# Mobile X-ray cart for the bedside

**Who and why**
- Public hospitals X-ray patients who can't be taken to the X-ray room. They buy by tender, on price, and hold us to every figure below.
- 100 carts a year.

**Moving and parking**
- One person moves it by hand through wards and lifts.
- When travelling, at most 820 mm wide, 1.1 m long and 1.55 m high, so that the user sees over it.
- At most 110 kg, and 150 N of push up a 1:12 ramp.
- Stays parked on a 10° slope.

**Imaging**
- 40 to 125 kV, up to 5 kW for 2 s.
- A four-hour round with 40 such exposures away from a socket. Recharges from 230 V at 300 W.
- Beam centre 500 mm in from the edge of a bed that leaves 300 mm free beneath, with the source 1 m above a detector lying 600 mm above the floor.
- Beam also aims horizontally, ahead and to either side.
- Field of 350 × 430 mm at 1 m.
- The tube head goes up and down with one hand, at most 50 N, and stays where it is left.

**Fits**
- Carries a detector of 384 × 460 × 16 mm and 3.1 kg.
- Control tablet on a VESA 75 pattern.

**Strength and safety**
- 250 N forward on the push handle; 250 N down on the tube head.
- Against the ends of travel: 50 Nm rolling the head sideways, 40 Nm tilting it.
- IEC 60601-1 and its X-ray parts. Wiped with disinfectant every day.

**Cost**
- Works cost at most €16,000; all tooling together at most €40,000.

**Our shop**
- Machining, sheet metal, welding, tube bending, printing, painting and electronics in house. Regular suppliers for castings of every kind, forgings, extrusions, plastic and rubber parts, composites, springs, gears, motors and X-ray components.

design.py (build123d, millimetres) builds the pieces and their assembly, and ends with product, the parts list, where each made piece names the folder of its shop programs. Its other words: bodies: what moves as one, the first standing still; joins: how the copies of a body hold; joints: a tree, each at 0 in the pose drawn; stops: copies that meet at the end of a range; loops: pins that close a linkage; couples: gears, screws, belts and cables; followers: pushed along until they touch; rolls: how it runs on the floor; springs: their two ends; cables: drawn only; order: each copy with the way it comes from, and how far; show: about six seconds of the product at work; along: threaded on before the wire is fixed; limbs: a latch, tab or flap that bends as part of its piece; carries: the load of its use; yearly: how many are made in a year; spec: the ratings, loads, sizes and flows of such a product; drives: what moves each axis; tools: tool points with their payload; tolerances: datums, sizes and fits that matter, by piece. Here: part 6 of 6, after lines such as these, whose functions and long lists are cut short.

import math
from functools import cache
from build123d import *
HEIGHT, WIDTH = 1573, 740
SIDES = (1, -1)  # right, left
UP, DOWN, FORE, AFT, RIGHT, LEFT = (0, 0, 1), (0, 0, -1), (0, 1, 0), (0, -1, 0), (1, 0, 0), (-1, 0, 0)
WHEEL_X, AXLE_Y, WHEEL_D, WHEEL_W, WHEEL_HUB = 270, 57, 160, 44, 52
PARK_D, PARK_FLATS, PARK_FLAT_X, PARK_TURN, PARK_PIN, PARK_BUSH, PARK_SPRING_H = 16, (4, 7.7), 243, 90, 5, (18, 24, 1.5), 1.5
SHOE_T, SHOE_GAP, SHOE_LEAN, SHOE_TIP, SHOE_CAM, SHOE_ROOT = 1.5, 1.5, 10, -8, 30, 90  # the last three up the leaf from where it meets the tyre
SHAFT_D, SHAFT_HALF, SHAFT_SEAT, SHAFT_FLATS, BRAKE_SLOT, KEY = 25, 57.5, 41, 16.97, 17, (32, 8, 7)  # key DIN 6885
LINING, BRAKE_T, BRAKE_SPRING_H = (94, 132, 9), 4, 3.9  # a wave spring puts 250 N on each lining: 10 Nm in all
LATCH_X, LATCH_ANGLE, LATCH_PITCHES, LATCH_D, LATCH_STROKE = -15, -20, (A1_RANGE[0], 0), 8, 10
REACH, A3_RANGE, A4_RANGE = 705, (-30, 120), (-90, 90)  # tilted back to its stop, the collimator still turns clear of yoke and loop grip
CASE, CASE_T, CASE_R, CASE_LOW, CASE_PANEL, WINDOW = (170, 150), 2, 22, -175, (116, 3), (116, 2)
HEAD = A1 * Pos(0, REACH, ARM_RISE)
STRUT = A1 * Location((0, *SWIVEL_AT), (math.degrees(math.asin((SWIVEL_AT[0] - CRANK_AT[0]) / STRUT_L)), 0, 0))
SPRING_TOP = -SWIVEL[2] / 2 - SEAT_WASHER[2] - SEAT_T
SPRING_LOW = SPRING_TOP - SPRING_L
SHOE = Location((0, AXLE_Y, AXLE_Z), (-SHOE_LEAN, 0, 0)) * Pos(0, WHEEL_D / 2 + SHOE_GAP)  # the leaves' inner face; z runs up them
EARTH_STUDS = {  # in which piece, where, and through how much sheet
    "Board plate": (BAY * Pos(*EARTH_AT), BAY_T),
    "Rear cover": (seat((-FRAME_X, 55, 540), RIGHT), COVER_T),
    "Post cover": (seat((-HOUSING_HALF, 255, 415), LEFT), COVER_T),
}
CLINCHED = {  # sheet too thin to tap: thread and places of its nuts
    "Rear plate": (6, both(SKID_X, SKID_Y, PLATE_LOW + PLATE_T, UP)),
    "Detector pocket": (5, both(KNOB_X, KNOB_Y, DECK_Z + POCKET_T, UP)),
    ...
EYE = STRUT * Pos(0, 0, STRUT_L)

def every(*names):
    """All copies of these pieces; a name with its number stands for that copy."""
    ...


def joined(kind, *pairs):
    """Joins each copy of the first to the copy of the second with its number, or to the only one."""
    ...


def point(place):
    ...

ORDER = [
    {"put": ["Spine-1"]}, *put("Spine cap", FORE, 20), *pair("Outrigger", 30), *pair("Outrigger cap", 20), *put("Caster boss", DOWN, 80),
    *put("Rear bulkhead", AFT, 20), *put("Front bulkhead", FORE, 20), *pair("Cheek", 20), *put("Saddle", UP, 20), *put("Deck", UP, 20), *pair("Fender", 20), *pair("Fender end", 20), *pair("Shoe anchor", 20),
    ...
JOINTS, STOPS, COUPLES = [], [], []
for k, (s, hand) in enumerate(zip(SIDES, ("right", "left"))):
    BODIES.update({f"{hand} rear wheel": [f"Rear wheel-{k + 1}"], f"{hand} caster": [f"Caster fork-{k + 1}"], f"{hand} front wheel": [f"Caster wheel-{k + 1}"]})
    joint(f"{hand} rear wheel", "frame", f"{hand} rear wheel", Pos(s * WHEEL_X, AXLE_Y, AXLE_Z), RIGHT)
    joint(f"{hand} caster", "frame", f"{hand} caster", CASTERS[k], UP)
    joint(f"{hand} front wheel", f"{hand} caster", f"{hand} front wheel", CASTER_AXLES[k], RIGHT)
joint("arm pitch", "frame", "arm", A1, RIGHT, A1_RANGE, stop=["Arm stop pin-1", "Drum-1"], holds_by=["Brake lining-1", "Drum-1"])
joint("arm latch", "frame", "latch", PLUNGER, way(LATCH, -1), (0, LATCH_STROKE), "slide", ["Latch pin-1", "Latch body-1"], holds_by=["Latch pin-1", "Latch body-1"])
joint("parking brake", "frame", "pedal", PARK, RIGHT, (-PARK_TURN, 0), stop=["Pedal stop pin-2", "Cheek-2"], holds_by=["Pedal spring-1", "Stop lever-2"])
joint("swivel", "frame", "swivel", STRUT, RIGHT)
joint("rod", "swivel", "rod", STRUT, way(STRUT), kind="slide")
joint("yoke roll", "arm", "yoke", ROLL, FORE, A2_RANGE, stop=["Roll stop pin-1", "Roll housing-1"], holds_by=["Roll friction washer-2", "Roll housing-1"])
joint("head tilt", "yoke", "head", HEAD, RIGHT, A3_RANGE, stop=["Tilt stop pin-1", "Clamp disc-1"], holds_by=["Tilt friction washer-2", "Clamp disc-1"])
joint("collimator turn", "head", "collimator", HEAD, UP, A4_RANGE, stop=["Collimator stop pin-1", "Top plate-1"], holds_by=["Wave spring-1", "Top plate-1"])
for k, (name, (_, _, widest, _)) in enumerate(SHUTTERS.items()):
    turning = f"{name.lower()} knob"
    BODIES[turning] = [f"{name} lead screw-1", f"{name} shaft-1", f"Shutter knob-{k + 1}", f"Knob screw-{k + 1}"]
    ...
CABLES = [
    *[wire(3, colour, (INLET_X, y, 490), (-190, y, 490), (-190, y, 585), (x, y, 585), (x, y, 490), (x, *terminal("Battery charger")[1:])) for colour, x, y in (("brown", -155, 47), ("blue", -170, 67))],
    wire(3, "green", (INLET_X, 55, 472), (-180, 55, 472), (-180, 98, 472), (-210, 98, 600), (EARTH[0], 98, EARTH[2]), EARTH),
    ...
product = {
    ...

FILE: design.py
    "joins": [
        # MIG fillet welds on the chassis, stitch welds on the sheet, TIG on the stalk
        *joined("weld", ("Spine cap", "Spine"), ("Outrigger", "Spine"), ("Outrigger cap", "Outrigger"), ("Caster boss", "Outrigger"), ("Rear bulkhead", "Spine"), ("Front bulkhead", "Spine"),
                ("Cheek", "Rear bulkhead"), ("Cheek", "Front bulkhead"), ("Saddle", "Spine"), ("Cheek", "Deck"), ("Rear bulkhead", "Deck"), ("Front bulkhead", "Deck"), ("Saddle", "Deck"),
                ("Fender", "Cheek"), ("Fender end", "Fender"), ("Shoe anchor", "Cheek"),
                ("Grid pocket", "Detector pocket"), ("Bridge", "Board plate"), ("Right frame", "Board plate"), ("Left frame", "Board plate"), ("Right frame", "Bridge"), ("Left frame", "Bridge"),
                ("Weld nut-1", "Right frame"), ("Weld nut-3", "Right frame"), ("Weld nut-2", "Left frame"), ("Weld nut-4", "Left frame"), ("Skirt", "Rear cover"),
                ("Bar shim-1", "Right frame"), ("Bar shim-2", "Left frame"),
                ("Front cover", "Post cover"), ("Right cover", "Front cover-1"), ("Left cover", "Front cover-2"), ("Bar foot", "Push bar"), ("Stalk foot", "Stalk"), ("Vesa plate", "Stalk")),
        *joined("press", *[(f"{sheet} nut", sheet) for sheet in CLINCHED], *zip(every("Earth stud"), EARTH_STUDS), ("Board standoff", "Board plate"), ("Fan standoff", "Rear cover"),
                ("Inner ring", "Shaft"), ("Key", "Shaft"), ("Yoke grommet", "Yoke"), ("Arm plug", "Arm"), ("Rod pin", "Rod eye"), ("Rod pin", "Spring rod"),
                ("Eye bush", "Rod eye"), ("Pivot bush", "Post"), ("Roll bush", "Roll housing"), ("Tilt bush", "Ear"), ("Brake bush", "Cheek"),
                ("Pedal pin", "Brake shaft"), *zip(every("Pedal pin"), every("Stop lever", "Brake pedal")), *[(f"Guard plug-{k + 1}", f"Wheel guard-{k % 2 + 1}") for k in range(8)],
                ("Trunnion grommet", "Cable trunnion"), ("Lid grommet", "Tank lid"), ("Flange grommet", "Collimator flange"), ("Tube cushion", "Cathode cap"),
                ("Keeper pin", "Tilt bolt"), ("Guide insert", "Cable guide"), ("Lamp insert", "Collimator case")),
        # Retaining compound
        *joined("glue", ("Outer ring", "Drum"), ("Crank pin", "Arm"), ("Arm stop pin", "Arm"), ("Housing dowel", "Arm"), ("Pivot pin", "Swivel block"), ("Roll stop pin", "Spindle"),
                ("Pedal stop pin", "Stop lever"), ("Ear dowel", "Tank lid"), ("Tilt stop pin", "Ear-1"), ("Collimator stop pin", "Tank lid"), ("Cross lead screw", "Cross shaft"), ("Long lead screw", "Long shaft"), ("Guide bush", "Blade"),
                ("Cross nut-1", "Blade-1"), ("Cross nut-2", "Blade-2"), ("Long nut-1", "Blade-3"), ("Long nut-2", "Blade-4")),
        # Oil-proof epoxy
        *joined("glue", ("Brake lining", "Brake plate"), ("Beam filter", "Tank lid"), ("Lead collar", "Beam filter"), ("Aperture", "Collimator flange"), ("Mirror", "Optics bridge"),
                ("Diaphragm", "Optics bridge"), ("Rim strip", "Arm"), ("Cable duct", "Post"), ("Tilt friction washer", "Ear-1"), ("Tilt thrust washer", "Ear-2"),
                ("Lead face", "Blade"), ("Cross rod", "Collimator case"), ("Long rod", "Collimator case"), ("Tablet tab", "Cradle")),
        *joined("glue", ("Rating plate", "Rear plate"), ("Jack plate", "Rear cover"), ("Stalk strip", "Stalk"), ("Slot cover", "Drum"), ("Knob cap", "Tilt knob"), ("Pivot cap", "Post"), ("Groove cover", "Tank lid"),
                *[(name, "Collimator case") for name in ("Side lining", "Panel lining", "Lamp lining", "Tape measure")],
                ("Battery pad", "Battery strap"), ("Pocket pad", "Detector pocket")),
        *joined("snap", ("Drum cap", "Drum")),
        *joined("rests", ("Hand switch", "Switch holder")),
    ],
    "joints": JOINTS,
    "stops": STOPS,
    "loops": [{"between": ["rod", "arm"], "at": point(EYE), "axis": list(RIGHT)}],
    "couples": COUPLES,
    "limbs": [{"name": f"{hand} shoe", "of": f"Brake shoe-{k + 1}", "box": [[-WHEEL_W, -1, SHOE_TIP - 1], [WHEEL_W, SHOE_T + 1, SHOE_ROOT]],
               "at": point(SHOE * Pos(s * WHEEL_X, 0, SHOE_ROOT)), "axis": list(LEFT), "range": [0, 4]} for k, (s, hand) in enumerate(zip(SIDES, ("right", "left")))],
    "followers": [{"joint": f"{hand} shoe", "between": [f"{hand} shoe", "Brake shaft-1"], "toward": -1} for hand in ("right", "left")],
    "springs": [{"copy": "Balance spring-1", "from": ["swivel", point(STRUT * Pos(0, 0, SPRING_TOP))], "to": ["rod", point(STRUT * Pos(0, 0, SPRING_LOW))]}],
    "rolls": {"along": list(FORE), "wheels": [[f"{hand} {end} wheel", f"{piece}-{k + 1}"] for k, hand in enumerate(("right", "left")) for end, piece in (("rear", "Rear wheel"), ("front", "Caster wheel"))]},
    "drives": [],  # every axis is moved by hand
    "tools": [{"on": "Window-1", "at": point(HEAD * Pos(0, 0, CASE_LOW)), "payload_kg": 0}],  # the beam's exit: the arm carries only its head
    "carries": [
        {"on": ["Pocket pad-1"], "newtons": 31},  # a detector of 3.1 kg
        {"on": ["Tank lid-1"], "newtons": 26},
    ],
    "tolerances": {  # the flats are a close fit in the brake plates, as their play shows at the head
        "Shaft": {"features": [{"at": [s * SHAFT_FLATS / 2, 0, t * (SHAFT_SEAT + BRAKE_T)], "place": 0.02} for s in SIDES for t in SIDES]},
        "Brake plate": {"features": [{"at": [s * BRAKE_SLOT / 2, 0, BRAKE_T / 2], "place": 0.01} for s in SIDES]},
    },
    "cables": CABLES,
    "order": ORDER,
    "show": [
        {"move": {"arm pitch": -60, "head tilt": 60}, "seconds": 1},
        {"move": {"arm latch": LATCH_STROKE}, "seconds": 0.3},
        {"move": {"roll": 400}, "seconds": 1},
        {"move": {"arm latch": 0, "parking brake": -PARK_TURN}, "seconds": 0.4},
        {"move": {"arm pitch": 45, "head tilt": A3_RANGE[0]}, "seconds": 1.4},
        {"move": {"arm pitch": 0, "head tilt": 0}, "seconds": 0.7},
        {"move": {"collimator turn": 90, "cross knob": 120, "long knob": 70}, "seconds": 0.9},
        {"light": True, "seconds": 0.5},
        {"move": {"yoke roll": 90, "collimator turn": 0}, "seconds": 1},
        {"move": {"yoke roll": 0, "head tilt": 90}, "seconds": 1},
    ],
    "spec": {
        "size": [WIDTH, None, HEIGHT], "volts": 230, "watts": 300, "mates": [["Vesa plate-1", "VESA 75"]],
        "grams": 110000,
        "loads": [  # a push over a threshold, and a hand's full force against the stops
            {"on": "Push bar-1", "newtons": 250, "way": list(FORE)}, {"on": "Grip-1", "newtons": 250, "way": list(DOWN)},
            {"joint": "yoke roll", "newton_metres": 50}, {"joint": "head tilt", "newton_metres": 40},
        ],
    },
}
